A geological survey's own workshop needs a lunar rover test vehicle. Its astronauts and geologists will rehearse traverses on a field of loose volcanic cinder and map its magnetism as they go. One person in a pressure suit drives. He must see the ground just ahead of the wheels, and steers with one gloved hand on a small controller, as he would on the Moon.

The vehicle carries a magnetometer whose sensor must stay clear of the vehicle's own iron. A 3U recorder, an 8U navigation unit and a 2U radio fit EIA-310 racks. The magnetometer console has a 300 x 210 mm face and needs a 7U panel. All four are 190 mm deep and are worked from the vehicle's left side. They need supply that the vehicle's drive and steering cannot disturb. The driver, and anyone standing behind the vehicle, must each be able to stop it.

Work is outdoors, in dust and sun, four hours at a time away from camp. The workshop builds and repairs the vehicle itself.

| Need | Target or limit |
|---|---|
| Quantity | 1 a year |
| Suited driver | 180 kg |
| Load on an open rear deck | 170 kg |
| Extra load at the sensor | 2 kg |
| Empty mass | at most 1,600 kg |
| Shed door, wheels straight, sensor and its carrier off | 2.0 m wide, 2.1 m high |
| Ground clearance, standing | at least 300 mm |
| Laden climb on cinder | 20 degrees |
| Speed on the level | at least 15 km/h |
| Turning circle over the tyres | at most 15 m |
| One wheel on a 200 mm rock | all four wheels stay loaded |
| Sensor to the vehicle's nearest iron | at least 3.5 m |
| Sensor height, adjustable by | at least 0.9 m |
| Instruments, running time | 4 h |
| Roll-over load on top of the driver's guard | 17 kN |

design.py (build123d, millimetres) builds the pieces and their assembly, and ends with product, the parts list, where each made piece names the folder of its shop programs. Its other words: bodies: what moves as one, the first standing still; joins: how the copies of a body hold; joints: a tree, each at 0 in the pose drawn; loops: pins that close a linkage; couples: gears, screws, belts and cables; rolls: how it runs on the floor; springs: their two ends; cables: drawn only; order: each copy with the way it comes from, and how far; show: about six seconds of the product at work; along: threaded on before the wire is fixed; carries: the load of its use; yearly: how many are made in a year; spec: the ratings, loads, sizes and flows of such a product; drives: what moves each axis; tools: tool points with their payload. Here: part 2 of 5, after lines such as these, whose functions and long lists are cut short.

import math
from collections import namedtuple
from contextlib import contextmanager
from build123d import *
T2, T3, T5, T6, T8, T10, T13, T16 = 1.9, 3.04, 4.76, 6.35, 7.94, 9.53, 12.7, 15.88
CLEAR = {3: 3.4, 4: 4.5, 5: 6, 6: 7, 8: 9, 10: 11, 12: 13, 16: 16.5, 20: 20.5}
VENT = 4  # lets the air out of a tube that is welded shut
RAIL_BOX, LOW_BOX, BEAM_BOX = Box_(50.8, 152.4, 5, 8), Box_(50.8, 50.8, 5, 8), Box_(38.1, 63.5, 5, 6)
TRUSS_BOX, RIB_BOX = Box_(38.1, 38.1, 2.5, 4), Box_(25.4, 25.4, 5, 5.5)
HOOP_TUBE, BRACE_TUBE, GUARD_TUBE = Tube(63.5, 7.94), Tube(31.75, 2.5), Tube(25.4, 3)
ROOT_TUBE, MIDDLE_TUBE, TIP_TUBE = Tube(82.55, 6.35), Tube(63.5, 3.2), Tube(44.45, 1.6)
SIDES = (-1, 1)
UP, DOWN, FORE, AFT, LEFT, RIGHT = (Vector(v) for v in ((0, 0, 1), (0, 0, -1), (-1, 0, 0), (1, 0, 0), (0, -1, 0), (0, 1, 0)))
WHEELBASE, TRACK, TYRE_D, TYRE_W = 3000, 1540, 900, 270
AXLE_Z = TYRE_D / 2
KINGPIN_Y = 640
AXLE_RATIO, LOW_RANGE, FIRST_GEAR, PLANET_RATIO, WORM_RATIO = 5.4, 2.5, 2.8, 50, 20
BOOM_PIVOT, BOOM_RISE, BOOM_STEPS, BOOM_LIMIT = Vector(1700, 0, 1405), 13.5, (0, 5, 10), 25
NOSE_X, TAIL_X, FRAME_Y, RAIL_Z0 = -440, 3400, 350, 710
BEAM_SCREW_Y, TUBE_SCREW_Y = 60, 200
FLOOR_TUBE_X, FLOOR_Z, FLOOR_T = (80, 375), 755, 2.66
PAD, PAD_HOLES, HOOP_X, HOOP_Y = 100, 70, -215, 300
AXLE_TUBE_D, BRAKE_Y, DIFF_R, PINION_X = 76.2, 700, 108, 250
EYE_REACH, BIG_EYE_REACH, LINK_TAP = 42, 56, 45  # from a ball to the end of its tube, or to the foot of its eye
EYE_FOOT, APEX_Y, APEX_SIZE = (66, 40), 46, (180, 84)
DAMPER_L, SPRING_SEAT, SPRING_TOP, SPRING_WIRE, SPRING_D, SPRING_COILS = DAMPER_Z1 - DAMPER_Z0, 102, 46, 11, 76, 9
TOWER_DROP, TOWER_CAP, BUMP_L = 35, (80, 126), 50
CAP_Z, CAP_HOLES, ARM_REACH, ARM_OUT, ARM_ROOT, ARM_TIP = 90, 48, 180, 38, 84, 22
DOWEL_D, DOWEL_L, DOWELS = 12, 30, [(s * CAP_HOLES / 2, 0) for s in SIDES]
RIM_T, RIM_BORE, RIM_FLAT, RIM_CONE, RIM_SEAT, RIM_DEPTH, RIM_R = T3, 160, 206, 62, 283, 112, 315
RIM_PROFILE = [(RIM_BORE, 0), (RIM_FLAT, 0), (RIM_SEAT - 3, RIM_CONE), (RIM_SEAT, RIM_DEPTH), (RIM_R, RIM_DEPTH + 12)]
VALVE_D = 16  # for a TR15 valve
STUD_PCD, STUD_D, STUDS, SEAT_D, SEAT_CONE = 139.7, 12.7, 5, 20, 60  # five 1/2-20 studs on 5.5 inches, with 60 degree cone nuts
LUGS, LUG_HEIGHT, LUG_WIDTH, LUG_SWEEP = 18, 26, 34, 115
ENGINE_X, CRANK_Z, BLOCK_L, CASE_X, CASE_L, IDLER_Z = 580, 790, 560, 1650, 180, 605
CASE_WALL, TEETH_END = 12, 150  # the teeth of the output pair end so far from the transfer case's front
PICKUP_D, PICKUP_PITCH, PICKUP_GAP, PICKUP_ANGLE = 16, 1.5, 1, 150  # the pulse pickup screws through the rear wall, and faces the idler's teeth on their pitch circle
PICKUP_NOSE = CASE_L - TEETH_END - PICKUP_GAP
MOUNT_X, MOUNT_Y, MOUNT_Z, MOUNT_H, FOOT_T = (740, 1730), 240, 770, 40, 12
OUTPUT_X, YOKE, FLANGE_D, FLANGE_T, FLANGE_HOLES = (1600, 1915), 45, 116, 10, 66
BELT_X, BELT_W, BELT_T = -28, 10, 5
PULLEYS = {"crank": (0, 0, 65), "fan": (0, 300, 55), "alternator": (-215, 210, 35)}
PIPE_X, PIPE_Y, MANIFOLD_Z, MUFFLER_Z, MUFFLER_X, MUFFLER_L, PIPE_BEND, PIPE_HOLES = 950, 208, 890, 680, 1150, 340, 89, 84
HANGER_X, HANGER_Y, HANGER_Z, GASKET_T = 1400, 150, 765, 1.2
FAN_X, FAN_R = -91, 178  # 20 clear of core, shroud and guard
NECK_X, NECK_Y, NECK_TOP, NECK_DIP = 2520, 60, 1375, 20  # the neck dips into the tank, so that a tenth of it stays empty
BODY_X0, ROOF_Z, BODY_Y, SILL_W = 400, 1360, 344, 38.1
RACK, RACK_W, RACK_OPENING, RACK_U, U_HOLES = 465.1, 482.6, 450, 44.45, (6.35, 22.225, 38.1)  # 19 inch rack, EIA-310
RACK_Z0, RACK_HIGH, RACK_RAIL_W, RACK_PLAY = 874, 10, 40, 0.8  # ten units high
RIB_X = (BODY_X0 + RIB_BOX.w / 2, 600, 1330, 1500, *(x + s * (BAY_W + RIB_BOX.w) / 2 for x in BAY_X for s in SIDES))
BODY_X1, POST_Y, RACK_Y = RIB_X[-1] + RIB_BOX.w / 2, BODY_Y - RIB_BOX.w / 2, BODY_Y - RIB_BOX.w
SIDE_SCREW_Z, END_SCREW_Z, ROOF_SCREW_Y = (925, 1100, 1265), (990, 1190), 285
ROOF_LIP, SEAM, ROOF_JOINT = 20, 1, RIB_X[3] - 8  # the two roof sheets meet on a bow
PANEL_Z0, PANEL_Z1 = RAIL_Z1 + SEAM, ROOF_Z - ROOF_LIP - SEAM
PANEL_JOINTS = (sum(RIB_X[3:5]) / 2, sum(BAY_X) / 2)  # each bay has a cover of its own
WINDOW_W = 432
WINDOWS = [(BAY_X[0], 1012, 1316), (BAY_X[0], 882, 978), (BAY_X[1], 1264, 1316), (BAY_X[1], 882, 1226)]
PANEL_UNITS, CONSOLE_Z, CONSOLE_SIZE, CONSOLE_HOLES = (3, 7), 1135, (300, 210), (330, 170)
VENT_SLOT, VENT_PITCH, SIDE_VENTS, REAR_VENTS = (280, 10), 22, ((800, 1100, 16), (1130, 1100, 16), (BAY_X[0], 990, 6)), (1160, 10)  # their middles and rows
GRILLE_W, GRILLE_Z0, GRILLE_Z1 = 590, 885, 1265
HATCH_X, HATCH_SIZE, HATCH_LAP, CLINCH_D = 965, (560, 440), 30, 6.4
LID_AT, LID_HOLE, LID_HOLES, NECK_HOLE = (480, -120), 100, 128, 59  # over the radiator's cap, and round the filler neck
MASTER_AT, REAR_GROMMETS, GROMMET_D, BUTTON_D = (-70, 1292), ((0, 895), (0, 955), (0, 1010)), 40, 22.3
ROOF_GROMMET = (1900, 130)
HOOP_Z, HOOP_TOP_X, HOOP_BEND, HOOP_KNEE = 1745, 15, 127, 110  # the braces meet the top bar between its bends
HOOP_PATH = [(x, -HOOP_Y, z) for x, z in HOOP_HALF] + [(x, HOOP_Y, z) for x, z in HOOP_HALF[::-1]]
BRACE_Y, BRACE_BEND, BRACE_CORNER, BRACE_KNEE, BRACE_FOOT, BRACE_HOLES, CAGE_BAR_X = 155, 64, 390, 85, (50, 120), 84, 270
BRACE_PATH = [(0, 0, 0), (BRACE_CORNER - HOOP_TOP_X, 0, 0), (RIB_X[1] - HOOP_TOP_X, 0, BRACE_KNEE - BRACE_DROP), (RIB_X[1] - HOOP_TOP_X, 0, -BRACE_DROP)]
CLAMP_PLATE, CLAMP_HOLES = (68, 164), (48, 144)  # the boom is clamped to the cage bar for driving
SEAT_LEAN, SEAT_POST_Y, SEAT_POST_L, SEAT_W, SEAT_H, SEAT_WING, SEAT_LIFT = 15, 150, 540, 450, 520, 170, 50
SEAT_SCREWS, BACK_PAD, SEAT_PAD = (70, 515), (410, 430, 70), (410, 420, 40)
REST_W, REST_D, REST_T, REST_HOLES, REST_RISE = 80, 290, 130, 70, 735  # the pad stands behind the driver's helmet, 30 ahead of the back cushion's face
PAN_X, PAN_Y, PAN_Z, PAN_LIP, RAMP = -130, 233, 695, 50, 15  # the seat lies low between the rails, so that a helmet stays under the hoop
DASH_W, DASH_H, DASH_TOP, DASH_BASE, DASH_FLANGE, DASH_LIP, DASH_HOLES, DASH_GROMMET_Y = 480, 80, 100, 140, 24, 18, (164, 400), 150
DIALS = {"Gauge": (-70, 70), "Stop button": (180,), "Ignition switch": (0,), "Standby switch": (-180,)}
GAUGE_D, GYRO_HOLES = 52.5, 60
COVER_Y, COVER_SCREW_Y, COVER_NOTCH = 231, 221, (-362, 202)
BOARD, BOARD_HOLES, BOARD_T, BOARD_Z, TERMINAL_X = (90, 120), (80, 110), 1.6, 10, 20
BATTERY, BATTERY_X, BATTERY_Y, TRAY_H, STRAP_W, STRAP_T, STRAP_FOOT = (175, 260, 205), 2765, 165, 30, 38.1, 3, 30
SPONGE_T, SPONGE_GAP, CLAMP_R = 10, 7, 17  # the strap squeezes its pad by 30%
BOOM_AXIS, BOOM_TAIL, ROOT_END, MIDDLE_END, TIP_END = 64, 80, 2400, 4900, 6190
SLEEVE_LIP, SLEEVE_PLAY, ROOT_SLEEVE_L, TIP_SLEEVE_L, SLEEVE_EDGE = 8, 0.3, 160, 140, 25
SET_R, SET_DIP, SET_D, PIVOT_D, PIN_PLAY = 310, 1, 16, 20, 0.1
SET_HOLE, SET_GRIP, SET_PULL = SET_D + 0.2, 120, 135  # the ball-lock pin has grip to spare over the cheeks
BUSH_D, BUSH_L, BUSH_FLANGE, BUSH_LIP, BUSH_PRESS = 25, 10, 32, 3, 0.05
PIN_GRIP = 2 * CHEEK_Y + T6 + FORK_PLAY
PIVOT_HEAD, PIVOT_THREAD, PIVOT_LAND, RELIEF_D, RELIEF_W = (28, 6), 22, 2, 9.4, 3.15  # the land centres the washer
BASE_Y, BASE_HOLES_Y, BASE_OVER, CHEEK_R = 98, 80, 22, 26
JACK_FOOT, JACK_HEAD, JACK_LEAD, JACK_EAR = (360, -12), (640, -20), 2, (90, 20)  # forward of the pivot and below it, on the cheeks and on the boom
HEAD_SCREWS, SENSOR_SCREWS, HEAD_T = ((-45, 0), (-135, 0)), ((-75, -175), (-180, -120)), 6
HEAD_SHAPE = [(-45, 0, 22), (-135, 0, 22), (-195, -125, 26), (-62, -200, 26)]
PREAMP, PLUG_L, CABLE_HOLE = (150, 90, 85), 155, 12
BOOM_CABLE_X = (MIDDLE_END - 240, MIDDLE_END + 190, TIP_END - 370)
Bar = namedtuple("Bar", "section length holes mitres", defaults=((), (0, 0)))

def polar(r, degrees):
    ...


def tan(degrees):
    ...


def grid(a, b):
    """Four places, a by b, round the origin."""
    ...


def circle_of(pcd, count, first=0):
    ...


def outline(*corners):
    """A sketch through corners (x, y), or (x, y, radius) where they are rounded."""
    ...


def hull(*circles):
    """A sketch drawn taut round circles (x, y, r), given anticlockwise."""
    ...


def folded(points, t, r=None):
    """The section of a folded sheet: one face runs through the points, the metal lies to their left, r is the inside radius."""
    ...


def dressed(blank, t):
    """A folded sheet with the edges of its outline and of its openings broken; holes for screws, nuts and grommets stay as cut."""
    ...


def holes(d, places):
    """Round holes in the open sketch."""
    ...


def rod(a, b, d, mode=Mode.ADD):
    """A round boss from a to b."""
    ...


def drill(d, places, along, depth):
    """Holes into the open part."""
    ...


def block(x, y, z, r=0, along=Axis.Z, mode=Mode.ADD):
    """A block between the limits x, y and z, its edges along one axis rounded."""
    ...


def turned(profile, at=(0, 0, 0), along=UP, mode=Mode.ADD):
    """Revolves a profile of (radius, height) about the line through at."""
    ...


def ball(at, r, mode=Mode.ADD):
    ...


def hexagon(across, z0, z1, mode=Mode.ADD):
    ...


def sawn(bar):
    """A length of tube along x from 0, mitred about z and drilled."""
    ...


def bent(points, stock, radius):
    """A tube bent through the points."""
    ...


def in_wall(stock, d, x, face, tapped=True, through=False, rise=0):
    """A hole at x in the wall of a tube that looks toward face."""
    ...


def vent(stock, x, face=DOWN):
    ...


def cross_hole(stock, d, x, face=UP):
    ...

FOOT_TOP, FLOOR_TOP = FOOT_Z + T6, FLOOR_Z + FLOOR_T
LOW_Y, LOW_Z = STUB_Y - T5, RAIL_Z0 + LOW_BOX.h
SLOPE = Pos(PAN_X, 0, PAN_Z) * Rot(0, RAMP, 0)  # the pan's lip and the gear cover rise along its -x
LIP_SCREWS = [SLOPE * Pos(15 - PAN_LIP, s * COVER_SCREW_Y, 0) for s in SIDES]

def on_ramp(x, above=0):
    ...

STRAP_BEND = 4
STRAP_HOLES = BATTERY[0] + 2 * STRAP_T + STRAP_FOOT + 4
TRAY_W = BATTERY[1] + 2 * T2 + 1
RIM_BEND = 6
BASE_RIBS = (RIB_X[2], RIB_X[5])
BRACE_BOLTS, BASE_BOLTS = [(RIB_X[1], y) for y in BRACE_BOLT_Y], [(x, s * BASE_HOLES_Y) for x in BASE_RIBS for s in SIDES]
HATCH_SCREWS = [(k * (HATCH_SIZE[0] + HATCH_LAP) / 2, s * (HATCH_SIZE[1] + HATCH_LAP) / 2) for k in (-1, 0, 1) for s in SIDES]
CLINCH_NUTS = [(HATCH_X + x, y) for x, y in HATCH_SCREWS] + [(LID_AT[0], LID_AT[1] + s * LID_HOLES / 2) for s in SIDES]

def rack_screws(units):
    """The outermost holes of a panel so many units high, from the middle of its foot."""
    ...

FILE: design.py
def side_panel(x0, x1, windows=(), vents=()):
    """From x0 to x1; its origin is the front lower corner of the body's side."""
    with BuildPart() as panel:
        with BuildSketch():
            with Locations((x0 - BODY_X0, 0)):
                Rectangle(x1 - x0, PANEL_Z1 - PANEL_Z0, align=(Align.MIN, Align.MIN))
            holes(CLEAR[5], [(x - BODY_X0, z - PANEL_Z0) for x in RIB_X if x0 < x < x1 for z in SIDE_SCREW_Z])
            for x, z0, z1 in windows:
                with Locations((x - BODY_X0, (z0 + z1) / 2 - PANEL_Z0)):
                    RectangleRounded(WINDOW_W, z1 - z0, 6, mode=Mode.SUBTRACT)
            for x, z, rows in vents:
                with Locations((x - BODY_X0, z - PANEL_Z0)), GridLocations(1, VENT_PITCH, 1, rows):
                    SlotOverall(*VENT_SLOT, mode=Mode.SUBTRACT)
        extrude(amount=T2)
    return panel.part


def make_left_panel():
    return side_panel(BODY_X0, PANEL_JOINTS[0] - SEAM)


def make_front_bay_cover():
    return side_panel(*PANEL_JOINTS, WINDOWS[:2])


def make_rear_bay_cover():
    return side_panel(PANEL_JOINTS[1] + SEAM, BODY_X1, WINDOWS[2:])


def make_right_panel():
    """The radiator's air leaves by its front vents and by the open underside; the last vents air the instruments."""
    return side_panel(BODY_X0, BODY_X1, vents=SIDE_VENTS)


def end_panel_sketch():
    with BuildSketch() as sketch:
        add(outline((-BODY_Y - T2, 0), (BODY_Y + T2, 0), (BODY_Y + T2, ROOF_Z - PANEL_Z0, 3), (-BODY_Y - T2, ROOF_Z - PANEL_Z0, 3)))
        holes(CLEAR[5], [(s * POST_Y, z - PANEL_Z0) for s in SIDES for z in END_SCREW_Z])
    return sketch.sketch


def make_front_panel():
    with BuildPart() as panel:
        with BuildSketch():
            add(end_panel_sketch())
            with Locations((0, (GRILLE_Z0 + GRILLE_Z1) / 2 - PANEL_Z0)):
                RectangleRounded(GRILLE_W, GRILLE_Z1 - GRILLE_Z0, 20, mode=Mode.SUBTRACT)
        extrude(amount=T2)
    return panel.part


def make_rear_panel():
    with BuildPart() as panel:
        with BuildSketch():
            add(end_panel_sketch())
            holes(GROMMET_D, [(y, z - PANEL_Z0) for y, z in REAR_GROMMETS])
            holes(BUTTON_D, [(MASTER_AT[0], MASTER_AT[1] - PANEL_Z0)])
            with Locations((0, REAR_VENTS[0] - PANEL_Z0)), GridLocations(1, VENT_PITCH, 1, REAR_VENTS[1]):
                SlotOverall(*VENT_SLOT, mode=Mode.SUBTRACT)
        extrude(amount=T2)
    return panel.part


def roof_sheet(x0, x1, *openings):
    """From x0 to x1, with a drip lip on each side; an opening is a diameter and its places."""
    half = BODY_Y + 2 * T2
    with BuildPart() as roof:
        extrude(Plane.YZ.offset(x0) * folded([(half, -ROOF_LIP), (half, 0), (-half, 0), (-half, -ROOF_LIP)], T2), amount=x1 - x0)
        for d, places in ((CLEAR[5], [(x, s * ROOF_SCREW_Y) for x in RIB_X if x0 < x < x1 for s in SIDES]), *openings):
            drill(d, places, DOWN, T2)
    return roof.part


def front_roof_blank():
    with BuildPart() as roof:
        add(roof_sheet(BODY_X0, ROOF_JOINT - SEAM, (CLEAR[8], BRACE_BOLTS + BASE_BOLTS[:2]), (CLINCH_D, CLINCH_NUTS), (LID_HOLE, [LID_AT])))
        with BuildSketch():
            with Locations((HATCH_X, 0)):
                RectangleRounded(*HATCH_SIZE, 20)
        extrude(amount=-T2, mode=Mode.SUBTRACT)
    return roof.part


def rear_roof_blank():
    return roof_sheet(ROOF_JOINT, BODY_X1, (CLEAR[8], BASE_BOLTS[2:]), (NECK_HOLE, [(NECK_X, NECK_Y)]), (GROMMET_D, [ROOF_GROMMET]))


def make_front_roof():
    return dressed(front_roof_blank(), T2)


def make_rear_roof():
    return dressed(rear_roof_blank(), T2)


def make_hatch():  # over the engine
    with BuildPart() as hatch:
        with BuildSketch():
            RectangleRounded(HATCH_SIZE[0] + 2 * HATCH_LAP, HATCH_SIZE[1] + 2 * HATCH_LAP, 15)
            holes(CLEAR[5], HATCH_SCREWS)
        extrude(amount=T2)
    return hatch.part


def make_radiator_lid():
    with BuildPart() as lid:
        with BuildSketch():
            RectangleRounded(LID_HOLE + 20, LID_HOLES + 24, 40)
            holes(CLEAR[5], [(0, s * LID_HOLES / 2) for s in SIDES])
        extrude(amount=T2)
    return lid.part


PANEL_FOOT = RACK_Z0 + PANEL_UNITS[0] * RACK_U - CONSOLE_Z


def make_rack_panel():
    with BuildPart() as panel:
        with BuildSketch():
            with Locations((0, PANEL_FOOT + PANEL_UNITS[1] * RACK_U / 2)):
                Rectangle(RACK_W, PANEL_UNITS[1] * RACK_U - RACK_PLAY)
            RectangleRounded(CONSOLE_SIZE[0] + 1, CONSOLE_SIZE[1] + 1, 4, mode=Mode.SUBTRACT)
            holes(CLEAR[5], grid(*CONSOLE_HOLES) + [(x, PANEL_FOOT + z) for x, z in rack_screws(PANEL_UNITS[1])])
        extrude(amount=T3)
    return panel.part


# ================================================================ cage and driver's station
COPE_BACK = 6  # the cage bar's coped ends are sawn this far short of the braces' axes, and a brace's twice as far short of the hoop's
CAGE_BAR = Bar(GUARD_TUBE, 2 * (BRACE_Y - COPE_BACK), [vent(GUARD_TUBE, 60)])
BRACE_STOCK = [(COPE_BACK * 2, 0, 0), *BRACE_PATH[1:]]
BEAM_SCREWS = [Vector(NOSE_X + LOW_BOX.w / 2, s * BEAM_SCREW_Y, LOW_Z + T3) for s in SIDES]
SEAT = Pos(FLOOR_TUBE_X[0], 0, FLOOR_TOP) * Rot(0, SEAT_LEAN, 0) * Pos(-RIB_BOX.w / 2, 0, 0)  # the front of the seat's posts


def make_hoop():
    return bent(HOOP_PATH, HOOP_TUBE, HOOP_BEND)


def make_brace():
    with BuildPart() as brace:
        add(bent(BRACE_STOCK, BRACE_TUBE, BRACE_BEND))
        rod(LEFT * 50, RIGHT * 50, HOOP_TUBE.d, Mode.SUBTRACT)
    return brace.part


def make_cage_bar():
    with BuildPart() as bar:
        add(sawn(CAGE_BAR))
        drill(BRACE_TUBE.d, [(x, 0, 50) for x in (-COPE_BACK, CAGE_BAR.length + COPE_BACK)], DOWN, 100)
    return bar.part


def make_hoop_foot():
    with BuildPart() as foot:
        with BuildSketch():
            RectangleRounded(PAD, PAD, 8)
            holes(CLEAR[10], grid(PAD_HOLES, PAD_HOLES))
            holes(2 * VENT, [(0, 0)])
        extrude(amount=T13)
    return foot.part


def make_clamp_plate():
    with BuildPart() as plate:
        with BuildSketch():
            RectangleRounded(*CLAMP_PLATE, 8)
            holes(CLEAR[6], grid(*CLAMP_HOLES))
        extrude(amount=-T6)
    return plate.part


def make_brace_foot():
    with BuildPart() as foot:
        with BuildSketch():
            RectangleRounded(*BRACE_FOOT, 10)
            holes(CLEAR[8], [(0, s * BRACE_HOLES / 2) for s in SIDES])
            holes(2 * VENT, [(0, 0)])
        extrude(amount=T6)
    return foot.part


def seat_back_blank():
    half = SEAT_W / 2
    with BuildPart() as back:
        extrude(Plane.XY.offset(SEAT_LIFT) * folded([(-SEAT_WING, -half), (0, -half), (0, half), (-SEAT_WING, half)], T3), amount=SEAT_H)
        with BuildSketch(Plane.XZ):
            top = SEAT_LIFT + SEAT_H
            add(outline((-SEAT_WING, top), (-SEAT_WING, top - 150), (-SEAT_WING + 80, top)))
        extrude(amount=half, both=True, mode=Mode.SUBTRACT)
        drill(CLEAR[6], [(0, s * SEAT_POST_Y, z) for s in SIDES for z in SEAT_SCREWS], FORE, T3)
    return back.part


def make_seat_back():
    return dressed(seat_back_blank(), T3)


def make_rest_bracket():
    """About the middle of the pad; it runs down behind the seat bar."""
    with BuildPart() as bracket:
        with BuildSketch():
            foot, top = SEAT_POST_L - REST_RISE, REST_HOLES / 2 + 20
            add(outline((foot, -REST_W / 2), (top, -REST_W / 2, 15), (top, REST_W / 2, 15), (foot, REST_W / 2)))
            holes(CLEAR[6], [(s * REST_HOLES / 2, 0) for s in SIDES])
        extrude(amount=-T8)
    return bracket.part


def make_dashboard():
    base, edge = DASH_BASE / 2, DASH_BASE / 2 + DASH_FLANGE
    with BuildPart() as dash:
        section = folded([(edge, T2), (base, T2), (DASH_TOP - base, DASH_H), (-base, DASH_H), (-base, T2), (-edge, T2)], T2)
        extrude(Plane.XZ * section, amount=DASH_W / 2, both=True)
        drill(CLEAR[5], [(x, y, 0) for x, y in grid(*DASH_HOLES)], UP, T2)
        drill(CLEAR[5], [(DASH_TOP / 2 - base + x, y, DASH_H) for x, y in grid(GYRO_HOLES, GYRO_HOLES)], DOWN, T2)
        drill(2 * CABLE_HOLE, [(DASH_TOP / 2 - base, 0, DASH_H)], DOWN, T2)
        for name, places in DIALS.items():
            drill(GAUGE_D if name == "Gauge" else BUTTON_D, [dash_face(y).position for y in places], -dash_face(0).z_axis.direction, T2)
    return dash.part


def dash_face(y):
    """A place on the middle line of the dashboard's slanted face."""
    return Plane((DASH_TOP / 2, y, (DASH_H + T2) / 2), x_dir=RIGHT, z_dir=(DASH_H - T2, 0, DASH_BASE - DASH_TOP)).location


def make_gear_cover():
    """A ramp from the seat pan's lip up to the front beam, under the driver's thighs."""
    crest, (notch_x, notch_y) = PAN_X - (LOW_Z - PAN_Z) / tan(RAMP), COVER_NOTCH
    with BuildPart() as cover:
        extrude(Plane.XZ * folded([(NOSE_X + LOW_BOX.r, LOW_Z), (crest, LOW_Z), on_ramp(PAN_X - 5)], T3), amount=COVER_Y, both=True)
        corner = (SLOPE.inverse() * Pos(notch_x, 0, on_ramp(notch_x)[1])).position.X
        for s in SIDES:
            extrude(Plane(SLOPE) * outline((corner, s * notch_y, 5), (corner, s * FRAME_Y), (corner - 100, s * FRAME_Y), (corner - 100, s * notch_y)), amount=30, both=True, mode=Mode.SUBTRACT)
        drill(CLEAR[5], BEAM_SCREWS, DOWN, T3)
        drill(CLEAR[5], [at.position for at in LIP_SCREWS], Plane(SLOPE).z_dir, T3)
    return cover.part


def make_battery_tray():
    half = TRAY_W / 2
    with BuildPart() as tray:
        extrude(Plane.YZ * folded([(-half, TRAY_H), (-half, 0), (half, 0), (half, TRAY_H)], T2), amount=STRAP_HOLES / 2 + 14, both=True)
        drill(CLEAR[6], [(s * STRAP_HOLES / 2, 0, 0) for s in SIDES], UP, T2)
    return tray.part


def strap_line(rise):
    """Over the battery from foot to foot, rise above the strap's underside."""
    side = BATTERY[0] / 2 + 0.5 + rise
    half = [(side, BATTERY[2] + SPONGE_GAP + rise), (side, rise), (STRAP_HOLES / 2 + 14, rise)]
    return [(-x, z) for x, z in half[::-1]] + half


def make_battery_strap():
    with BuildPart() as strap:
        extrude(Plane.XZ * folded(strap_line(0), STRAP_T, STRAP_BEND), amount=STRAP_W / 2, both=True)
        drill(CLEAR[6], [(s * STRAP_HOLES / 2, 0, 0) for s in SIDES], UP, STRAP_T)
    return strap.part


def make_amplifier_board():
    with BuildPart() as board:
        with BuildSketch():
            Rectangle(*BOARD)
            holes(3.2, grid(*BOARD_HOLES))
        extrude(amount=BOARD_T)
    return board.part


# ================================================================ boom
def sleeve_sizes(outer, inner, length):
    """A bush that takes a thin tube in a thick one; its lip stands on the thick tube's end, at z = 0."""
    seat, lip = outer.d / 2 - outer.wall - SLEEVE_PLAY / 2, outer.d / 2 - 0.5
    return dict(outside=[(seat - 1, -length), (seat, 1 - length), (seat, 0), (lip, 0), (lip, SLEEVE_LIP - 1), (lip - 1, SLEEVE_LIP)], bore=inner.d + SLEEVE_PLAY)


ROOT_SLEEVE, TIP_SLEEVE = sleeve_sizes(ROOT_TUBE, MIDDLE_TUBE, ROOT_SLEEVE_L), sleeve_sizes(MIDDLE_TUBE, TIP_TUBE, TIP_SLEEVE_L)
ROOT_BOLTS = (ROOT_END - ROOT_SLEEVE_L + SLEEVE_EDGE, ROOT_END - SLEEVE_EDGE)
TIP_BOLTS = (MIDDLE_END - TIP_SLEEVE_L + SLEEVE_EDGE, MIDDLE_END - SLEEVE_EDGE)
MIDDLE_START, TIP_START = ROOT_END - ROOT_SLEEVE_L, MIDDLE_END - TIP_SLEEVE_L
ROOT_BAR = Bar(ROOT_TUBE, ROOT_END + BOOM_TAIL, [cross_hole(ROOT_TUBE, 8, x + BOOM_TAIL, RIGHT) for x in ROOT_BOLTS])  # level, where bending doesn't strain the wall
MIDDLE_BAR = Bar(MIDDLE_TUBE, MIDDLE_END - MIDDLE_START, [cross_hole(MIDDLE_TUBE, 8, x - MIDDLE_START, RIGHT) for x in ROOT_BOLTS]
                 + [cross_hole(MIDDLE_TUBE, 6, x - MIDDLE_START) for x in TIP_BOLTS] + [in_wall(MIDDLE_TUBE, CABLE_HOLE, BOOM_CABLE_X[0] - MIDDLE_START, DOWN, False)])
TIP_BAR = Bar(TIP_TUBE, TIP_END - TIP_START, [cross_hole(TIP_TUBE, 6, x - TIP_START) for x in TIP_BOLTS] + [cross_hole(TIP_TUBE, 6, TIP_END + x - TIP_START, RIGHT) for x, _ in HEAD_SCREWS]
              + [in_wall(TIP_TUBE, CABLE_HOLE, x - TIP_START, DOWN, False) for x in BOOM_CABLE_X[1:]])
PIVOT_BUSH = dict(outside=[(BUSH_D / 2 - 0.5, -BUSH_L), (BUSH_D / 2 + BUSH_PRESS / 2, 1 - BUSH_L), (BUSH_D / 2 + BUSH_PRESS / 2, 0), (BUSH_FLANGE / 2, 0), (BUSH_FLANGE / 2, BUSH_LIP)], bore=PIVOT_D)
PIVOT_R = (PIVOT_D - PIN_PLAY) / 2
PIVOT_PIN = dict(outside=[(5, -PIN_GRIP - PIVOT_THREAD), (6, 1 - PIN_GRIP - PIVOT_THREAD), (6, -PIN_GRIP), (PIVOT_R - 0.5, -PIN_GRIP), (PIVOT_R, 0.5 - PIN_GRIP), (PIVOT_R, 0),
                          (PIVOT_HEAD[0] / 2, 0), (PIVOT_HEAD[0] / 2, PIVOT_HEAD[1] - 1), (PIVOT_HEAD[0] / 2 - 1, PIVOT_HEAD[1])], bore=0)
PLUG_R = TIP_TUBE.d / 2 - TIP_TUBE.wall
TIP_PLUG = dict(outside=[(PLUG_R - 1.2, -PLUG_L), (PLUG_R - 0.2, 2 - PLUG_L), (PLUG_R - 0.2, 0), (TIP_TUBE.d / 2, 0), (TIP_TUBE.d / 2, 5), (TIP_TUBE.d / 2 - 3, 8)], bore=0)
SET_AT = polar(SET_R, BOOM_RISE - SET_DIP)  # the setting pin, forward of the pivot and above it
BOOM = Pos(BOOM_PIVOT) * Rot(0, BOOM_RISE, 0) * Rot(0, 0, 180)
CAGE_BAR_AT = (BOOM.inverse() * Pos(CAGE_BAR_X, 0, HOOP_Z)).position
SADDLE_H = BOOM_AXIS - CAGE_BAR_AT.Z - GUARD_TUBE.d / 2 - T6


def jack_length(lift=0):
    return (Vector(JACK_HEAD).rotate(Axis.Z, BOOM_RISE + lift) - Vector(JACK_FOOT)).length


def jack_stroke(lift):
    """How far the jack lengthens to lift the boom by so many degrees."""
    return round(jack_length(lift) - jack_length(), 2)


def round_piece(sizes, cross_holes=(), hole_d=0):
    """A piece turned about z, bored through and drilled across."""
    low, high = sizes["outside"][0][1], sizes["outside"][-1][1]
    with BuildPart() as piece:
        turned([(sizes["bore"] / 2, low), *sizes["outside"], (sizes["bore"] / 2, high)])
        drill(hole_d, [(50, 0, z) for z in cross_holes], FORE, 100)
    return piece.part


def make_root_tube():
    return sawn(ROOT_BAR)


def make_middle_tube():
    return sawn(MIDDLE_BAR)


def make_tip_tube():
    return sawn(TIP_BAR)


def make_root_sleeve():
    return round_piece(ROOT_SLEEVE, [x - ROOT_END for x in ROOT_BOLTS], CLEAR[8])


def make_tip_sleeve():
    return round_piece(TIP_SLEEVE, [x - MIDDLE_END for x in TIP_BOLTS], CLEAR[6])


def make_pivot_bush():
    return round_piece(PIVOT_BUSH)


def make_pivot_pin():
    with BuildPart() as pin:
        add(round_piece(PIVOT_PIN))
        turned([(RELIEF_D / 2, 0), (8, 0), (8, RELIEF_W), (RELIEF_D / 2, RELIEF_W)], DOWN * (PIN_GRIP + PIVOT_LAND), DOWN, Mode.SUBTRACT)
    return pin.part


def make_tip_plug():
    return round_piece(TIP_PLUG, [x for x, _ in HEAD_SCREWS], CLEAR[6])


def make_angle_plate():
    settings = [polar(SET_R, -SET_DIP - step) for step in BOOM_STEPS]
    with BuildPart() as plate:
        with BuildSketch():
            add(hull((0, 0, CHEEK_R), (*settings[-1], 22), (SET_R + 14, BOOM_AXIS, 10), (-BOOM_TAIL + 30, BOOM_AXIS, 10)))
            holes(BUSH_D, [(0, 0)])
            holes(SET_HOLE, settings)
        extrude(amount=T6 / 2, both=True)
    return plate.part


def make_jack_ear():
    (long, r), top = JACK_EAR, BOOM_AXIS - JACK_HEAD[1]
    with BuildPart() as ear:
        with BuildSketch():
            add(hull((0, 0, r), (long / 2, top, 10), (-long / 2, top, 10)))
            holes(CLEAR[12], [(0, 0)])
        extrude(amount=T6 / 2, both=True)
    return ear.part


def make_boom_cheek():
    foot = ROOF_Z + T6 - BOOM_PIVOT.Z
    front, back = (BOOM_PIVOT.X - x for x in BASE_RIBS)
    with BuildPart() as cheek:
        with BuildSketch():
            add(hull((back, foot, 0), (front, foot, 0), (*JACK_FOOT, CHEEK_R - 4), (*SET_AT, CHEEK_R), (0, 0, CHEEK_R + 16), (back, foot + 10, 0)))
            holes(PIVOT_D, [(0, 0), JACK_FOOT])
            holes(SET_D, [SET_AT])
        extrude(amount=T6 / 2, both=True)
    return cheek.part


def make_boom_base():
    span = BASE_RIBS[1] - BASE_RIBS[0]
    with BuildPart() as base:
        with BuildSketch():
            RectangleRounded(span + 2 * BASE_OVER, 2 * BASE_Y, 12)
            holes(CLEAR[8], grid(span, 2 * BASE_HOLES_Y))
            holes(16, [(0, 0)])  # drain
        extrude(amount=T6)
    return base.part


def make_sensor_cheek():
    with BuildPart() as cheek:
        with BuildSketch():
            add(hull(*HEAD_SHAPE))
            holes(CLEAR[6], HEAD_SCREWS + SENSOR_SCREWS)
        extrude(amount=HEAD_T / 2, both=True)
    return cheek.part


# ================================================================ bought: standard parts
HEX_HEAD = {6: (10, 4), 8: (13, 5.3), 10: (16, 6.4), 12: (18, 7.5), 16: (24, 10), 20: (30, 12.5)}
LOCK_NUT = {5: (8, 4.7, 6.2), 6: (10, 5.2, 7), 8: (13, 6.8, 9.2), 10: (16, 8.4, 11.4), 12: (18, 10.8, 14.4), 16: (24, 14.8, 19.6), 20: (30, 18, 24)}
THIN_NUT = {16: (24, 8)}
ROUND_HEAD = {("ISO7380", 5): (9.5, 2.75, 3), ("ISO7380", 6): (10.5, 3.3, 4), ("ISO4762", 5): (8.5, 5, 4), ("ISO7045", 3): (5.6, 2.4, 1.5), ("ISO7045", 4): (8, 3.1, 2)}
WASHER = {12: (13, 24, 2.5), 20: (21, 60, 4)}  # ISO 7089, and the large series ISO 7093


def make_bolt(d, length):
    across, high = HEX_HEAD[d]
    with BuildPart() as bolt:
        hexagon(across, 0, high)
        rod((0, 0, 0), DOWN * length, d)
    return bolt.part


def make_screw(standard, d, length):
    across, high, key = ROUND_HEAD[standard, d]
    crown = [(across / 2, high - 1), (across / 2 - 1, high)] if standard == "ISO4762" else [(across / 2, 0.2 * high), (0.4 * across, 0.6 * high), (0.22 * across, high)]
    with BuildPart() as screw:
        turned([(0, -length), (d / 2, -length), (d / 2, 0), (across / 2, 0), *crown, (0, high)])
        hexagon(key, 0.45 * high, high, Mode.SUBTRACT)
    return screw.part


def make_nut(d, across, high, collar=0):
    with BuildPart() as nut:
        hexagon(across, 0, high)
        if collar:
            rod(UP * high, UP * collar, 0.9 * across)
        drill(d, [(0, 0, 0)], UP, max(high, collar))
    return nut.part


def make_ring(bore, outside, width):
    with BuildPart() as ring:
        turned([(bore / 2, 0), (outside / 2, 0), (outside / 2, width), (bore / 2, width)])
    return ring.part


def make_dowel():
    with BuildPart() as dowel:
        turned([(0, 0), (DOWEL_D / 2 - 0.6, 0), (DOWEL_D / 2, 2), (DOWEL_D / 2, DOWEL_L - 2), (DOWEL_D / 2 - 0.6, DOWEL_L), (0, DOWEL_L)])
    return dowel.part


NUT_CONE, NUT_TOP = 5, 14


def make_wheel_nut():
    """Its cone is SEAT_D across at z = 0."""
    cone = lambda z: (SEAT_D / 2 + z * tan(SEAT_CONE / 2), z)
    with BuildPart() as nut:
        turned([(0, -NUT_CONE), cone(-NUT_CONE), cone(0.5), (cone(0.5)[0], 2), (0, 2)])
        hexagon(21, 2, NUT_TOP)
        drill(STUD_D, [DOWN * NUT_CONE], UP, NUT_CONE + NUT_TOP)
    return nut.part


def make_clinch_nut():
    with BuildPart() as nut:
        turned([(2.5, -0.9), (CLINCH_D / 2, -0.9), (CLINCH_D / 2, 0), (4.35, 0), (4.35, 2), (2.5, 2)])
    return nut.part


def make_gland():
    with BuildPart() as gland:
        turned([(5, -8), (8, -8), (8, 0), (10.6, 0), (10.6, 3.5), (7.6, 3.5), (7.6, 5.5), (10.6, 5.5), (10.6, 19), (7.6, 25), (5, 25)])
    return gland.part


def make_grommet(sheet, d=GROMMET_D):
    hole = d / 2
    with BuildPart() as grommet:
        turned([(hole - 4, -sheet - 4), (hole - 1, -sheet - 4), (hole + 2, -sheet), (hole, -sheet), (hole, 0), (hole + 4, 0), (hole + 4, 3), (hole - 4, 3)])
    return grommet.part


def make_cable_bush(tube):
    hole, groove = CABLE_HOLE / 2, tube.wall + 1
    with BuildPart() as bush:
        turned([(3.5, -groove - 2), (hole - 0.5, -groove - 2), (hole + 0.7, -groove), (hole, -groove), (hole, 0), (hole + 2.5, 0), (hole + 2.5, 2), (3.5, 2)])
    return bush.part


def make_loom_clip():
    """Its screw is at the origin, z points away from the rail, and the loop hangs toward -y."""
    with BuildPart() as clip:
        with BuildSketch(Plane.YZ):
            add(outline((8, 0), (8, 3), (-10, 3), (-10, 26, 6), (-79, 26, 6), (-79, 0)))
            add(outline((-12, 2), (-12, 24, 4), (-77, 24, 4), (-77, 2)), mode=Mode.SUBTRACT)
        extrude(amount=8, both=True)
        drill(CLEAR[5], [(0, 0, 0)], UP, 3)
    return clip.part


def eye_ring(size, at=(0, 0, 0), along=UP):
    """The ring of a spherical joint whose ball has the radius size."""
    half = Vector(along) * size * 0.47
    rod(Vector(at) - half, Vector(at) + half, 2.9 * size)
    ball(at, size + 0.05, Mode.SUBTRACT)


def make_rod_end(size, thread, reach):
    with BuildPart() as end:
        rod(AFT * size * 1.2, AFT * (reach + 2 * size), thread)
        eye_ring(size)
    return end.part


def make_wishbone_end():
    """A forged eye on a broad foot, which is welded all round; there is no thread to bend."""
    high, wide = EYE_FOOT
    with BuildPart() as end:
        for x, size in ((10, (52, 18)), (BIG_EYE_REACH - 8, EYE_FOOT)):
            with BuildSketch(Plane.YZ.offset(x)):
                Rectangle(*size)
        loft()
        block((BIG_EYE_REACH - 8, BIG_EYE_REACH), (-high / 2, high / 2), (-wide / 2, wide / 2))
        drill(56, [DOWN * wide], UP, 2 * wide)
        eye_ring(20)
    return end.part

def make_eye_ball(size):
    with BuildPart() as inner:
        ball((0, 0, 0), size)
        half = [(0.63 * size, 0.8 * size), (0.75 * size, 0.95 * size), (0.75 * size, 1.25 * size), (0, 1.25 * size)]  # a neck, and a seat as wide as the bolt's head
        turned(half + [(r, -z) for r, z in half[::-1]])
        drill(size + 0.1, [DOWN * 2 * size], UP, 4 * size)
    return inner.part


# ================================================================ bought: axles and tyres; a wheel's parts have z outward from the brake's flange
DISC_Z = TRACK / 2 + RIM_T - BRAKE_Y
CROWN_R, CROWN_IN, CAP_TAP, SWIVEL_R = 94, 62, 18, 68
KINGPIN_D, KINGPIN_SEAT, KINGPIN_W = 20, 47, 15  # taper roller bearings 30204
HUB_BEARINGS, CARRIER_BEARING, PINION_BEARINGS, PINION_SEAL, KINGPIN_BEARING = (28, 96), 88, (112, 195), 224, 46


def axle_housing(end, flange=0):
    tube = AXLE_TUBE_D / 2
    tip = [(tube, end - flange), (62, end - flange), (62, end)] if flange else [(tube, end)]
    outside = [(DIFF_R, 56, 60), (48, 150), (48, 200), (tube, 200), *tip, (0, end)]
    inside = [(CROWN_R + 4, 46, 20), (66, CARRIER_BEARING - 4), (40, CARRIER_BEARING - 4), (40, CARRIER_BEARING + 20), (30, CARRIER_BEARING + 20), (30, end + 1), (0, end + 1)]
    both = lambda half: half + [(p[0], -p[1], *p[2:]) for p in half[::-1]]
    with BuildPart() as housing:
        turned(both(outside), along=RIGHT)
        turned([(0, PINION_X - 16), (46, PINION_X - 16), (48, 190), (66, 60), (0, 60)], along=AFT)  # pinion nose
        turned([(0, 50), (56, 50), (56, DIFF_R + 4), (42, DIFF_R + 4), (32, DIFF_R + 14), (0, DIFF_R + 14)], along=FORE)  # cover
        for y, z in circle_of(98, 10):
            rod((-DIFF_R - 4, y, z), (-DIFF_R - 9, y, z), 11)
        rod((0, 175, 40), (0, 175, 70), 14)  # breather
        turned(both(inside), along=RIGHT, mode=Mode.SUBTRACT)
        turned([(0, PINION_X), (26, PINION_X), (26, PINION_SEAL), (18, PINION_SEAL), (18, PINION_BEARINGS[1] + 18), (31, PINION_BEARINGS[1] + 18), (31, 60), (0, 60)], along=AFT, mode=Mode.SUBTRACT)
    return housing.part


def make_front_axle():
    with BuildPart() as axle:
        add(axle_housing(KINGPIN_Y - 40))
        for s in SIDES:
            ball((0, s * KINGPIN_Y, 0), SWIVEL_R)
            ball((0, s * KINGPIN_Y, 0), 44, Mode.SUBTRACT)
            drill(60, [(0, s * KINGPIN_Y, 0)], LEFT * s, 80)
            drill(140, [(0, s * (KINGPIN_Y + 30), 0)], RIGHT * s, 40)
            extrude(Pos(0, s * KINGPIN_Y) * outline((0, 0), (s * 110, s * 69), (-s * 110, s * 69)), amount=17, both=True, mode=Mode.SUBTRACT)  # room for the stub shaft at full lock
            drill(KINGPIN_D + 0.4, [(0, s * KINGPIN_Y, -70)], UP, 140)
            for up in (UP, DOWN):
                drill(KINGPIN_SEAT, [RIGHT * s * KINGPIN_Y + up * KINGPIN_BEARING], up, 25)
    return axle.part


def make_rear_axle():
    return axle_housing(BRAKE_Y, 12)


def make_knuckle():
    with BuildPart() as knuckle:
        turned([(0, -12), (82, -12), (82, 20), (62, BRAKE_Y - KINGPIN_Y), (0, BRAKE_Y - KINGPIN_Y)], along=RIGHT)
        block((-36, 36), (-36, 36), (-CAP_Z, CAP_Z), 10)
        ball((0, 0, 0), SWIVEL_R + 0.3, Mode.SUBTRACT)
        drill(2 * SWIVEL_R + 8, [LEFT * 12], LEFT, 40)
        for up in (UP, DOWN):
            rod(up * KINGPIN_BEARING, up * (CAP_Z - 5), KINGPIN_D)
            drill(12, [Vector(x, y) + up * CAP_Z for x, y in grid(CAP_HOLES, CAP_HOLES)], -up, CAP_TAP)
            drill(DOWEL_D, [Vector(at) + up * CAP_Z for at in DOWELS], -up, DOWEL_L / 2)
    return knuckle.part


def make_spindle():
    with BuildPart() as spindle:
        turned([(17, 0), (150, 0), (150, 4), (60, 4), (60, 10), (31, 10), (31, 28), (25, 28), (25, 116), (33, 116), (33, 126), (17, 126)])
        for x in (-112, 112):  # wheel cylinder and anchor
            block((x - 15, x + 15), (-30, 30), (4, 50), 12, Axis.Y)
    return spindle.part


def make_brake_shoe():
    with BuildPart() as shoe:
        section = outline((100, 33), (130, 33), (130, 12), (139.5, 12), (139.5, 58), (130, 58), (130, 37), (100, 37))
        revolve(Plane.XZ.rotated((0, 0, 20)) * section, Axis.Z, 140)
        rod((0, 112, 4), (0, 112, 33), 14)
    return shoe.part


def make_hub():
    with BuildPart() as hub:
        turned([(140, 6), (150, 6), (150, 14), (146, 14), (146, DISC_Z - 5), (141, DISC_Z), (50, DISC_Z), (50, 130), (40, 130), (40, 96), (36, 96), (36, 48), (40, 48), (40, 16), (50, 16), (50, 62), (140, 62)])
        for x, y in circle_of(STUD_PCD, STUDS):
            rod((x, y, DISC_Z), (x, y, DISC_Z + 28), STUD_D)
    return hub.part


def drive_flange(inner_end):
    turned([(0, inner_end), (16, inner_end), (16, 130), (49, 130), (49, 142), (28, 142), (28, 156, 10), (0, 156)])
    for x, y in circle_of(78, 6):
        rod((x, y, 142), (x, y, 149), 14)


def make_stub_shaft():
    with BuildPart() as shaft:
        drive_flange(KINGPIN_Y - BRAKE_Y)
        ball(UP * (KINGPIN_Y - BRAKE_Y), 30)
    return shaft.part


def make_rear_half_shaft():
    with BuildPart() as shaft:
        drive_flange(22 - BRAKE_Y)
    return shaft.part


def make_front_half_shaft():
    with BuildPart() as shaft:
        turned([(0, 22), (16, 22), (16, KINGPIN_Y - 30), (0, KINGPIN_Y - 30)])
        ball(UP * KINGPIN_Y, 40)
        ball(UP * KINGPIN_Y, 30.3, Mode.SUBTRACT)
        drill(90, [UP * (KINGPIN_Y + 5)], UP, 50)
    return shaft.part


def make_differential():
    face = lambda r: (r, -r / AXLE_RATIO - 0.3)
    with BuildPart() as case:
        turned([(16.1, -108), (25, -108), (25, -70), (52, -55), (52, -40), (CROWN_R, -40), face(CROWN_R), face(CROWN_IN), (52, face(CROWN_IN)[1]), (52, 55), (25, 70), (25, 108), (16.1, 108),
                (16.1, 20), (40, 20), (40, -20), (16.1, -20)], along=RIGHT)
    return case.part


def flange_holes(x):
    return [(x, y, z) for y, z in grid(FLANGE_HOLES, FLANGE_HOLES)]


def make_pinion():
    with BuildPart() as pinion:
        turned([(0, CROWN_IN), (CROWN_IN / AXLE_RATIO, CROWN_IN), ((CROWN_R + 1) / AXLE_RATIO, CROWN_R + 1), (17.5, PINION_X - 12), (FLANGE_D / 2, PINION_X - 12), (FLANGE_D / 2, PINION_X), (0, PINION_X)], along=AFT)
        drill(10, flange_holes(PINION_X), FORE, 12)
    return pinion.part


def make_valve_grommet(stem):  # with a stem it is the tube's valve
    hole, top = VALVE_D / 2, [(7, 4), (4, 22), (4, 26), (5, 26), (5, 36), (0, 36)] if stem else [(0, 3)]
    with BuildPart() as valve:
        turned([(0, -7), (hole - 1, -7), (hole + 1, -RIM_T - 0.1), (hole, -RIM_T - 0.1), (hole, 0.2), (hole + 2, 0.2), (hole + 2, 2), *top])
    return valve.part


def make_tyre():
    """Bar lugs in chevrons on a carcass whose beads lie on the two rim halves."""
    half, crown = TYRE_W / 2, TYRE_D / 2 - LUG_HEIGHT
    (r0, z0), (r1, z1), (r2, z2) = RIM_PROFILE[2:]
    heel = Vector(r1 + RIM_T + 0.3, z1 - 2.2)
    outside = [(heel.X - 1.6, heel.Y - 28), (heel.X, heel.Y, RIM_BEND), (r2 + 2, z2 - 2.9), (345, half - 1, 60), (crown - 8, half - 14, 45), (crown + 1.5, 0)]
    inside = [(crown - 14, 0), (crown - 22, half - 28, 35), (345, half - 15, 40), (r2 - 2, z2 - 26)]
    both = lambda points: points[:-1] + [(points[-1][0], 0, 600)] + [(p[0], -p[1], *p[2:]) for p in points[-2::-1]]
    with BuildPart() as lug:
        with BuildSketch(Plane.YZ.offset(340)):
            w = LUG_WIDTH * 0.65
            add(outline((-w, -14), (w, -14), (LUG_SWEEP + w, half - 30), (LUG_SWEEP + w + 8, half + 2), (LUG_SWEEP - w + 8, half + 2), (LUG_SWEEP - w, half - 26)))
        extrude(amount=120)
        turned([(crown - 6, -20), (TYRE_D / 2, -20), (TYRE_D / 2, 30), (TYRE_D / 2 - 10, half), (crown - 58, half), (crown - 58, half - 12), (crown - 15, half - 21, 40)], mode=Mode.INTERSECT)
    with BuildPart() as tyre:
        turned(both(outside) + both(inside[::-1])[::-1])
        add([(lug.part.mirror(Plane.XY) if k % 2 else lug.part).rotate(Axis.Z, k * 180 / LUGS, transform=True) for k in range(2 * LUGS)])
    return tyre.part


# ================================================================ bought: coil-over dampers, z up from the lower eye
DAMPER_TOP, PISTON_Z = 275, 158


def make_damper_body():
    with BuildPart() as body:
        turned([(0, 19), (9, 19), (9, 52), (25, 60), (25, SPRING_SEAT - 7), (46, SPRING_SEAT - 7), (46, SPRING_SEAT), (25, SPRING_SEAT), (25, DAMPER_TOP), (8.1, DAMPER_TOP), (8.1, DAMPER_TOP - 5), (21, DAMPER_TOP - 5), (21, 65), (0, 65)])
        eye_ring(16, along=RIGHT)
    return body.part


def make_damper_rod():
    seat = DAMPER_L - SPRING_TOP
    with BuildPart() as piston:
        turned([(0, PISTON_Z), (20.9, PISTON_Z), (20.9, PISTON_Z + 14), (8, PISTON_Z + 14), (8, seat), (46, seat), (46, seat + 5), (9, seat + 7), (9, DAMPER_L - 19), (0, DAMPER_L - 19)])
        eye_ring(16, UP * DAMPER_L, AFT)
    return piston.part


def make_bump_stop():
    with BuildPart() as stop:
        turned([(8, -BUMP_L), (17, -BUMP_L, 4), (21, -34), (18, -31), (23, -18), (20, -15), (25, -10, 3), (25, 0), (8, 0)])
    return stop.part


def make_coil_spring():
    length = DAMPER_L - SPRING_TOP - SPRING_SEAT
    with BuildPart() as spring:
        with BuildLine() as coil:
            Helix((length - SPRING_WIRE) / SPRING_COILS, length - SPRING_WIRE, SPRING_D / 2, center=UP * SPRING_WIRE / 2)
        with BuildSketch(Plane(coil.line @ 0, z_dir=coil.line % 0)):
            Circle(SPRING_WIRE / 2)
        sweep(is_frenet=True)
    return spring.part


# ================================================================ bought: propeller shafts, x from the cross at the transfer case
CUP_D, CROSS_SPAN, SLIP_L = 27, 82, 170  # 27 mm cups on an 82 mm cross
SHAFT_L = (OUTPUT_X[0] - PINION_X - 2 * YOKE, WHEELBASE - PINION_X - OUTPUT_X[1] - 2 * YOKE)


def yoke_ears(x, way, across):
    """Two ears round a cross at x, whose pins point across; their roots lie toward way."""
    for s in SIDES:
        face = Plane(AFT * x + across * s * 28, x_dir=AFT * way, z_dir=across * s)
        extrude(face * hull((0, 0, 21), (YOKE - 4, -21, 0), (YOKE - 4, 21, 0)), amount=CROSS_SPAN / 2 - 28)
    drill(CUP_D + 0.1, [AFT * x - across * 50], across, 100)


def make_flange_yoke():
    with BuildPart() as yoke:
        rod(FORE * YOKE, FORE * (YOKE - FLANGE_T), FLANGE_D)
        yoke_ears(0, -1, RIGHT)
        drill(CLEAR[10], flange_holes(-YOKE), AFT, FLANGE_T)
    return yoke.part


def make_cross():
    with BuildPart() as cross:
        block((-16, 16), (-20, 20), (-20, 20), 5, Axis.X)
        for pin in (RIGHT, UP):
            rod(pin * -CROSS_SPAN / 2, pin * CROSS_SPAN / 2, CUP_D)
            rod(pin * -27.95, pin * 27.95, 30)  # seals
    return cross.part


def make_slip_yoke():
    with BuildPart() as yoke:
        block((YOKE - 8, YOKE + 6), (-21, 21), (-CROSS_SPAN / 2, CROSS_SPAN / 2))
        yoke_ears(0, 1, UP)
        rod(AFT * (YOKE + 6), AFT * SLIP_L, 48)
        drill(32.2, [AFT * SLIP_L], FORE, SLIP_L - 60)
    return yoke.part


def propeller_shaft(length):
    with BuildPart() as shaft:
        turned([(0, 85), (16, 85), (16, SLIP_L + 25), (25.4, SLIP_L + 35), (25.4, length - YOKE - 6), (0, length - YOKE - 6)], along=AFT)
        block((length - YOKE - 6, length - YOKE + 8), (-21, 21), (-CROSS_SPAN / 2, CROSS_SPAN / 2))
        yoke_ears(length, -1, UP)
    return shaft.part


def make_front_shaft():
    return propeller_shaft(SHAFT_L[0])


def make_rear_shaft():
    return propeller_shaft(SHAFT_L[1])


# ================================================================ bought: power unit, about the nose of the crankshaft
ENGINE = Pos(ENGINE_X, 0, CRANK_Z)
CASE_0, IDLER_DROP, OUTPUT_DROP = CASE_X - ENGINE_X, IDLER_Z - CRANK_Z, AXLE_Z - CRANK_Z
INPUT_R, OUTPUT_R = -IDLER_DROP / (1 + LOW_RANGE), (IDLER_Z - AXLE_Z) / 2
PICKUP_SEAT = Vector(CASE_0 + CASE_L, *polar(OUTPUT_R, PICKUP_ANGLE)) + UP * IDLER_DROP
CYLINDERS = [90, 215, 345, 470]
PORT = Vector(PIPE_X - ENGINE_X, PIPE_Y, MANIFOLD_Z + GASKET_T - CRANK_Z)
HANGER = Vector(HANGER_X - ENGINE_X, HANGER_Y, HANGER_Z - CRANK_Z)


def mount_feet(x, root):
    x, z = x - ENGINE_X, MOUNT_Z + MOUNT_H - CRANK_Z
    for s in SIDES:
        block((x - 38, x + 38), sorted((s * root, s * (MOUNT_Y + 34))), (z, z + FOOT_T), 10)
        extrude(Plane.YZ.offset(x - 6) * outline((s * root, z + 2), (s * (MOUNT_Y - 40), z + 2), (s * root, z + 55)), amount=12)
        drill(CLEAR[12], [(x, s * MOUNT_Y, z)], UP, FOOT_T)


def make_engine():
    fan_z, (alt_y, alt_z, _) = PULLEYS["fan"][1], PULLEYS["alternator"]
    with BuildPart() as engine:
        extrude(Plane.YZ * outline((-130, -60), (130, -60), (130, 60, 30), (95, 130, 40), (95, 270), (-95, 270), (-95, 130, 40), (-130, 60, 30)), amount=BLOCK_L)
        block((20, BLOCK_L - 20), (-110, 110), (-160, -30), 28, Axis.X)  # sump
        block((5, BLOCK_L - 5), (-102, 102), (270, 355), 12)  # head
        block((40, BLOCK_L - 20), (-65, 65), (330, 420), 24, Axis.X)  # rocker cover
        rod((120, 0, 410), (120, 0, 445), 50)
        extrude(Plane.YZ * hull((0, 0, 55), (-20, 130, 70)), amount=-14)  # timing cover
        rod((-17, 0, fan_z), (10, 0, fan_z), 100)  # water pump
        rod((22, 0, 350), (22, 0, 410), 34)
        rod((CYLINDERS[0] - 25, 150, 285), (CYLINDERS[-1] + 25, 150, 285), 54)  # exhaust manifold
        rod((CYLINDERS[0] + 30, 135, 345), (CYLINDERS[-1] - 30, 135, 345), 44)  # inlet manifold
        for x in CYLINDERS:
            rod((x, 90, 290), (x, 150, 290), 38)
            rod((x, -90, 310), (x, -145, 330), 18)  # sparking plug
        for x in (150, 410):
            rod((x, 90, 335), (x, 135, 340), 30)
        rod((PORT.X, 150, 285), PORT + UP * 45, 48)
        rod(PORT + UP * 60, PORT, 54)
        block((PORT.X - 56, PORT.X + 56), (PORT.Y - 30, PORT.Y + 30), (PORT.Z, PORT.Z + 16), 20)
        block((245, 315), (100, 172), (360, 450), 14)  # carburettor
        rod((330, -100, 110), (330, -165, 230), 36)  # distributor
        rod((330, -160, 220), (330, -195, 285), 84)
        rod((270, -120, 10), (270, -235, 10), 92)  # oil filter
        rod((480, -80, 190), (480, -150, 190), 56)  # fuel pump
        block((20, 90), (alt_y + 64, -90), (alt_z - 14, alt_z + 14))  # alternator bracket
        mount_feet(MOUNT_X[0], 120)
        block((25, BLOCK_L - 25), (-100, 100), (-150, 70), 22, Axis.X, Mode.SUBTRACT)
        drill(84, [(x, 0, 60) for x in CYLINDERS], UP, 205)
        drill(56, [FORE * 20], AFT, BLOCK_L + 20)
        drill(20.4, [(-20, 0, fan_z)], AFT, 50)
        drill(40, [PORT], UP, 40)
        drill(8, [PORT + AFT * s * PIPE_HOLES / 2 for s in SIDES], UP, 16)
    return engine.part


def pulley(name):
    turned([(0, BELT_X - 7), (PULLEYS[name][2], BELT_X - 7), (PULLEYS[name][2], BELT_X + 7), (0, BELT_X + 7)], along=AFT)


def make_crankshaft():
    with BuildPart() as crank:
        pulley("crank")
        turned([(0, BELT_X), (27.7, BELT_X), (27.7, 570), (150, 570), (150, 585), (132, 585), (132, 655, 35), (20, 655), (20, 700), (0, 700)], along=AFT)  # with flywheel and converter
        for x, throw in zip(CYLINDERS, (1, -1, -1, 1)):
            for s in SIDES:
                extrude(Plane.YZ.offset(x + s * 30) * hull((0, -22 * throw, 44), (0, 36 * throw, 30)), amount=9, both=True)
    return crank.part


BLADE_PITCH = 0.35


def make_fan():
    with BuildPart() as fan:
        pulley("fan")
        rod(AFT * (FAN_X - 8), AFT * 28, 20)
        rod(AFT * (FAN_X - 8), AFT * (FAN_X + 8), 90)
        for k in range(6):
            blade = Rot(60 * k, 0, 0) * Plane((FAN_X, 0, 0), x_dir=UP, z_dir=(1, BLADE_PITCH, 0)).location
            extrude(blade * outline((35, -20), (FAN_R - 2, -38, 18), (FAN_R - 2, 38, 18), (35, 20)), amount=0.8, both=True)
    return fan.part


def make_alternator():
    with BuildPart() as case:
        turned([(8.2, -16), (50, -16), (64, 0), (64, 105), (52, 120), (0, 120), (0, 100), (8.2, 100)], along=AFT)
    return case.part


def make_alternator_rotor():
    with BuildPart() as rotor:
        pulley("alternator")
        rod(AFT * BELT_X, AFT * 98, 16)
    return rotor.part


def make_fan_belt():
    with BuildPart() as belt:
        with BuildSketch(Plane.YZ.offset(BELT_X)):
            add(hull(*[(y, z, r + BELT_T) for y, z, r in PULLEYS.values()]))
            add(hull(*[(y, z, r + 0.05) for y, z, r in PULLEYS.values()]), mode=Mode.SUBTRACT)
        extrude(amount=BELT_W / 2, both=True)
    return belt.part


def make_starter():
    with BuildPart() as starter:
        rod((370, -178, -10), (BLOCK_L, -178, -10), 94)
        rod((440, -190, 52), (BLOCK_L - 10, -190, 52), 48)
    return starter.part


def make_air_cleaner():
    with BuildPart() as cleaner:
        turned([(0, 0), (115, 0, 8), (115, 55, 10), (30, 66), (8, 66), (8, 76), (0, 76)], (280, 136, 450))
    return cleaner.part


SHIFT_STOP, RANGE_STOP = Vector(770, -125, -65), Vector(CASE_0 + CASE_L + 96, 95, IDLER_DROP + 40)  # where the two shift cables' sheaths end


def make_gearbox():
    with BuildPart() as gearbox:
        turned([(0, BLOCK_L), (170, BLOCK_L), (168, 600), (150, 665), (112, 720), (108, 1000), (78, 1060), (78, CASE_0), (0, CASE_0)], along=AFT)
        block((740, 990), (-95, 95), (-135, -50), 20)  # oil pan
        block((HANGER.X - 45, HANGER.X + 45), (90, HANGER.Y), (HANGER.Z - 16, HANGER.Z + 16))
        x, y, z = SHIFT_STOP
        block((x, x + 8), (y - 15, -85), (z - 15, z + 15))  # cable bracket, inner wire and shift arm
        rod(SHIFT_STOP, SHIFT_STOP + AFT * 110, 6)
        extrude(Plane.XZ.offset(-y) * hull((x + 110, z, 9), (x + 110, 0, 13)), amount=4, both=True)
        rod((x + 110, y, 0), (x + 110, -100, 0), 16)
        turned([(0, BLOCK_L), (160, BLOCK_L), (158, 598), (141, 660), (102, 715), (98, 995), (20.5, 1050), (20.5, CASE_0), (0, CASE_0)], along=AFT, mode=Mode.SUBTRACT)
        drill(8, [HANGER + AFT * s * 28 for s in SIDES], LEFT, 20)
    return gearbox.part


def make_gearbox_shaft():
    with BuildPart() as shaft:
        turned([(0, 700.3), (20, 700.3), (20, 740), (85, 740), (85, 840), (20, 840), (20, 860), (80, 860), (80, 960), (20, 960), (20, CASE_0 + 20),
                (INPUT_R - 0.15, CASE_0 + 20), (INPUT_R - 0.15, CASE_0 + 60), (20, CASE_0 + 60), (20, CASE_0 + CASE_L - 14), (0, CASE_0 + CASE_L - 14)], along=AFT)
    return shaft.part


def make_idler():
    big = -IDLER_DROP - INPUT_R - 0.15
    with BuildPart() as idler:
        turned([(0, 6), (20, 6), (20, 20), (big, 20), (big, 60), (30, 60), (30, 100), (OUTPUT_R - 0.15, 100), (OUTPUT_R - 0.15, TEETH_END), (20, TEETH_END), (20, CASE_L - 6), (0, CASE_L - 6)], along=AFT)
    return idler.part


def make_output_shaft():
    """With both companion flanges and the parking brake's drum."""
    front, rear = (x - CASE_X for x in OUTPUT_X)
    with BuildPart() as shaft:
        turned([(0, front), (FLANGE_D / 2, front), (FLANGE_D / 2, front + 12), (20, front + 12), (20, 100), (OUTPUT_R - 0.15, 100), (OUTPUT_R - 0.15, TEETH_END), (20, TEETH_END), (20, CASE_L + 40), (78, CASE_L + 40), (78, CASE_L + 4),
                (84, CASE_L + 4), (84, CASE_L + 50), (26, CASE_L + 50), (26, rear - 12), (FLANGE_D / 2, rear - 12), (FLANGE_D / 2, rear), (0, rear)], along=AFT)
        drill(10, flange_holes(front), AFT, 12)
        drill(10, flange_holes(rear), FORE, 12)
    return shaft.part


def make_transfer_case():
    shape = lambda wall: hull((0, OUTPUT_DROP, 80 + wall), (0, IDLER_DROP, 136 + wall), (0, 0, 70 + wall), (0, IDLER_DROP, 136 + wall))
    with BuildPart() as case:
        extrude(Plane.YZ.offset(CASE_0) * shape(8), amount=CASE_L)
        rod((CASE_0 - 32, 0, OUTPUT_DROP), (CASE_0, 0, OUTPUT_DROP), 80)
        turned([(60, 0), (77.5, 0), (77.5, 34), (60, 34)], (CASE_0 + CASE_L, 0, OUTPUT_DROP), AFT)  # parking brake's shoes
        mount_feet(MOUNT_X[1], 55)
        x, y, z = RANGE_STOP
        rod((CASE_0 + CASE_L, y, z), RANGE_STOP, 12)  # shift rail and cable bracket
        block((CASE_0 + CASE_L, x), (y + 14, y + 20), (z - 15, z + 15))
        block((x - 6, x), (y - 14, y + 20), (z - 15, z + 15))
        extrude(Plane.YZ.offset(CASE_0 + CASE_WALL) * shape(0), amount=CASE_L - 2 * CASE_WALL, mode=Mode.SUBTRACT)
        drill(40.4, [(CASE_0 - 40, 0, OUTPUT_DROP)], AFT, CASE_L + 40)
        drill(40.4, [(CASE_0 + 5, 0, IDLER_DROP)], AFT, CASE_L - 10)
        drill(41, [(CASE_0, 0, 0)], AFT, 20)
        drill(PICKUP_D, [PICKUP_SEAT], FORE, CASE_WALL)
    return case.part


def make_pulse_pickup():
    with BuildPart() as pickup:
        rod(DOWN * PICKUP_NOSE, (0, 0, 0), PICKUP_D)
        rod((0, 0, 0), UP * 45, 24)
        rod(UP * 45, UP * 58, 10)
    return pickup.part


def make_engine_mount():
    with BuildPart() as mount:
        turned([(0, -24), (6, -24), (6, 0), (35, 0), (35, 26), (29, 29), (29, MOUNT_H - 6), (35, MOUNT_H - 5), (35, MOUNT_H), (6, MOUNT_H), (6, MOUNT_H + 31), (0, MOUNT_H + 31)])
    return mount.part


OUTLET = Plane(AFT * MUFFLER_L, x_dir=RIGHT, z_dir=AFT).location
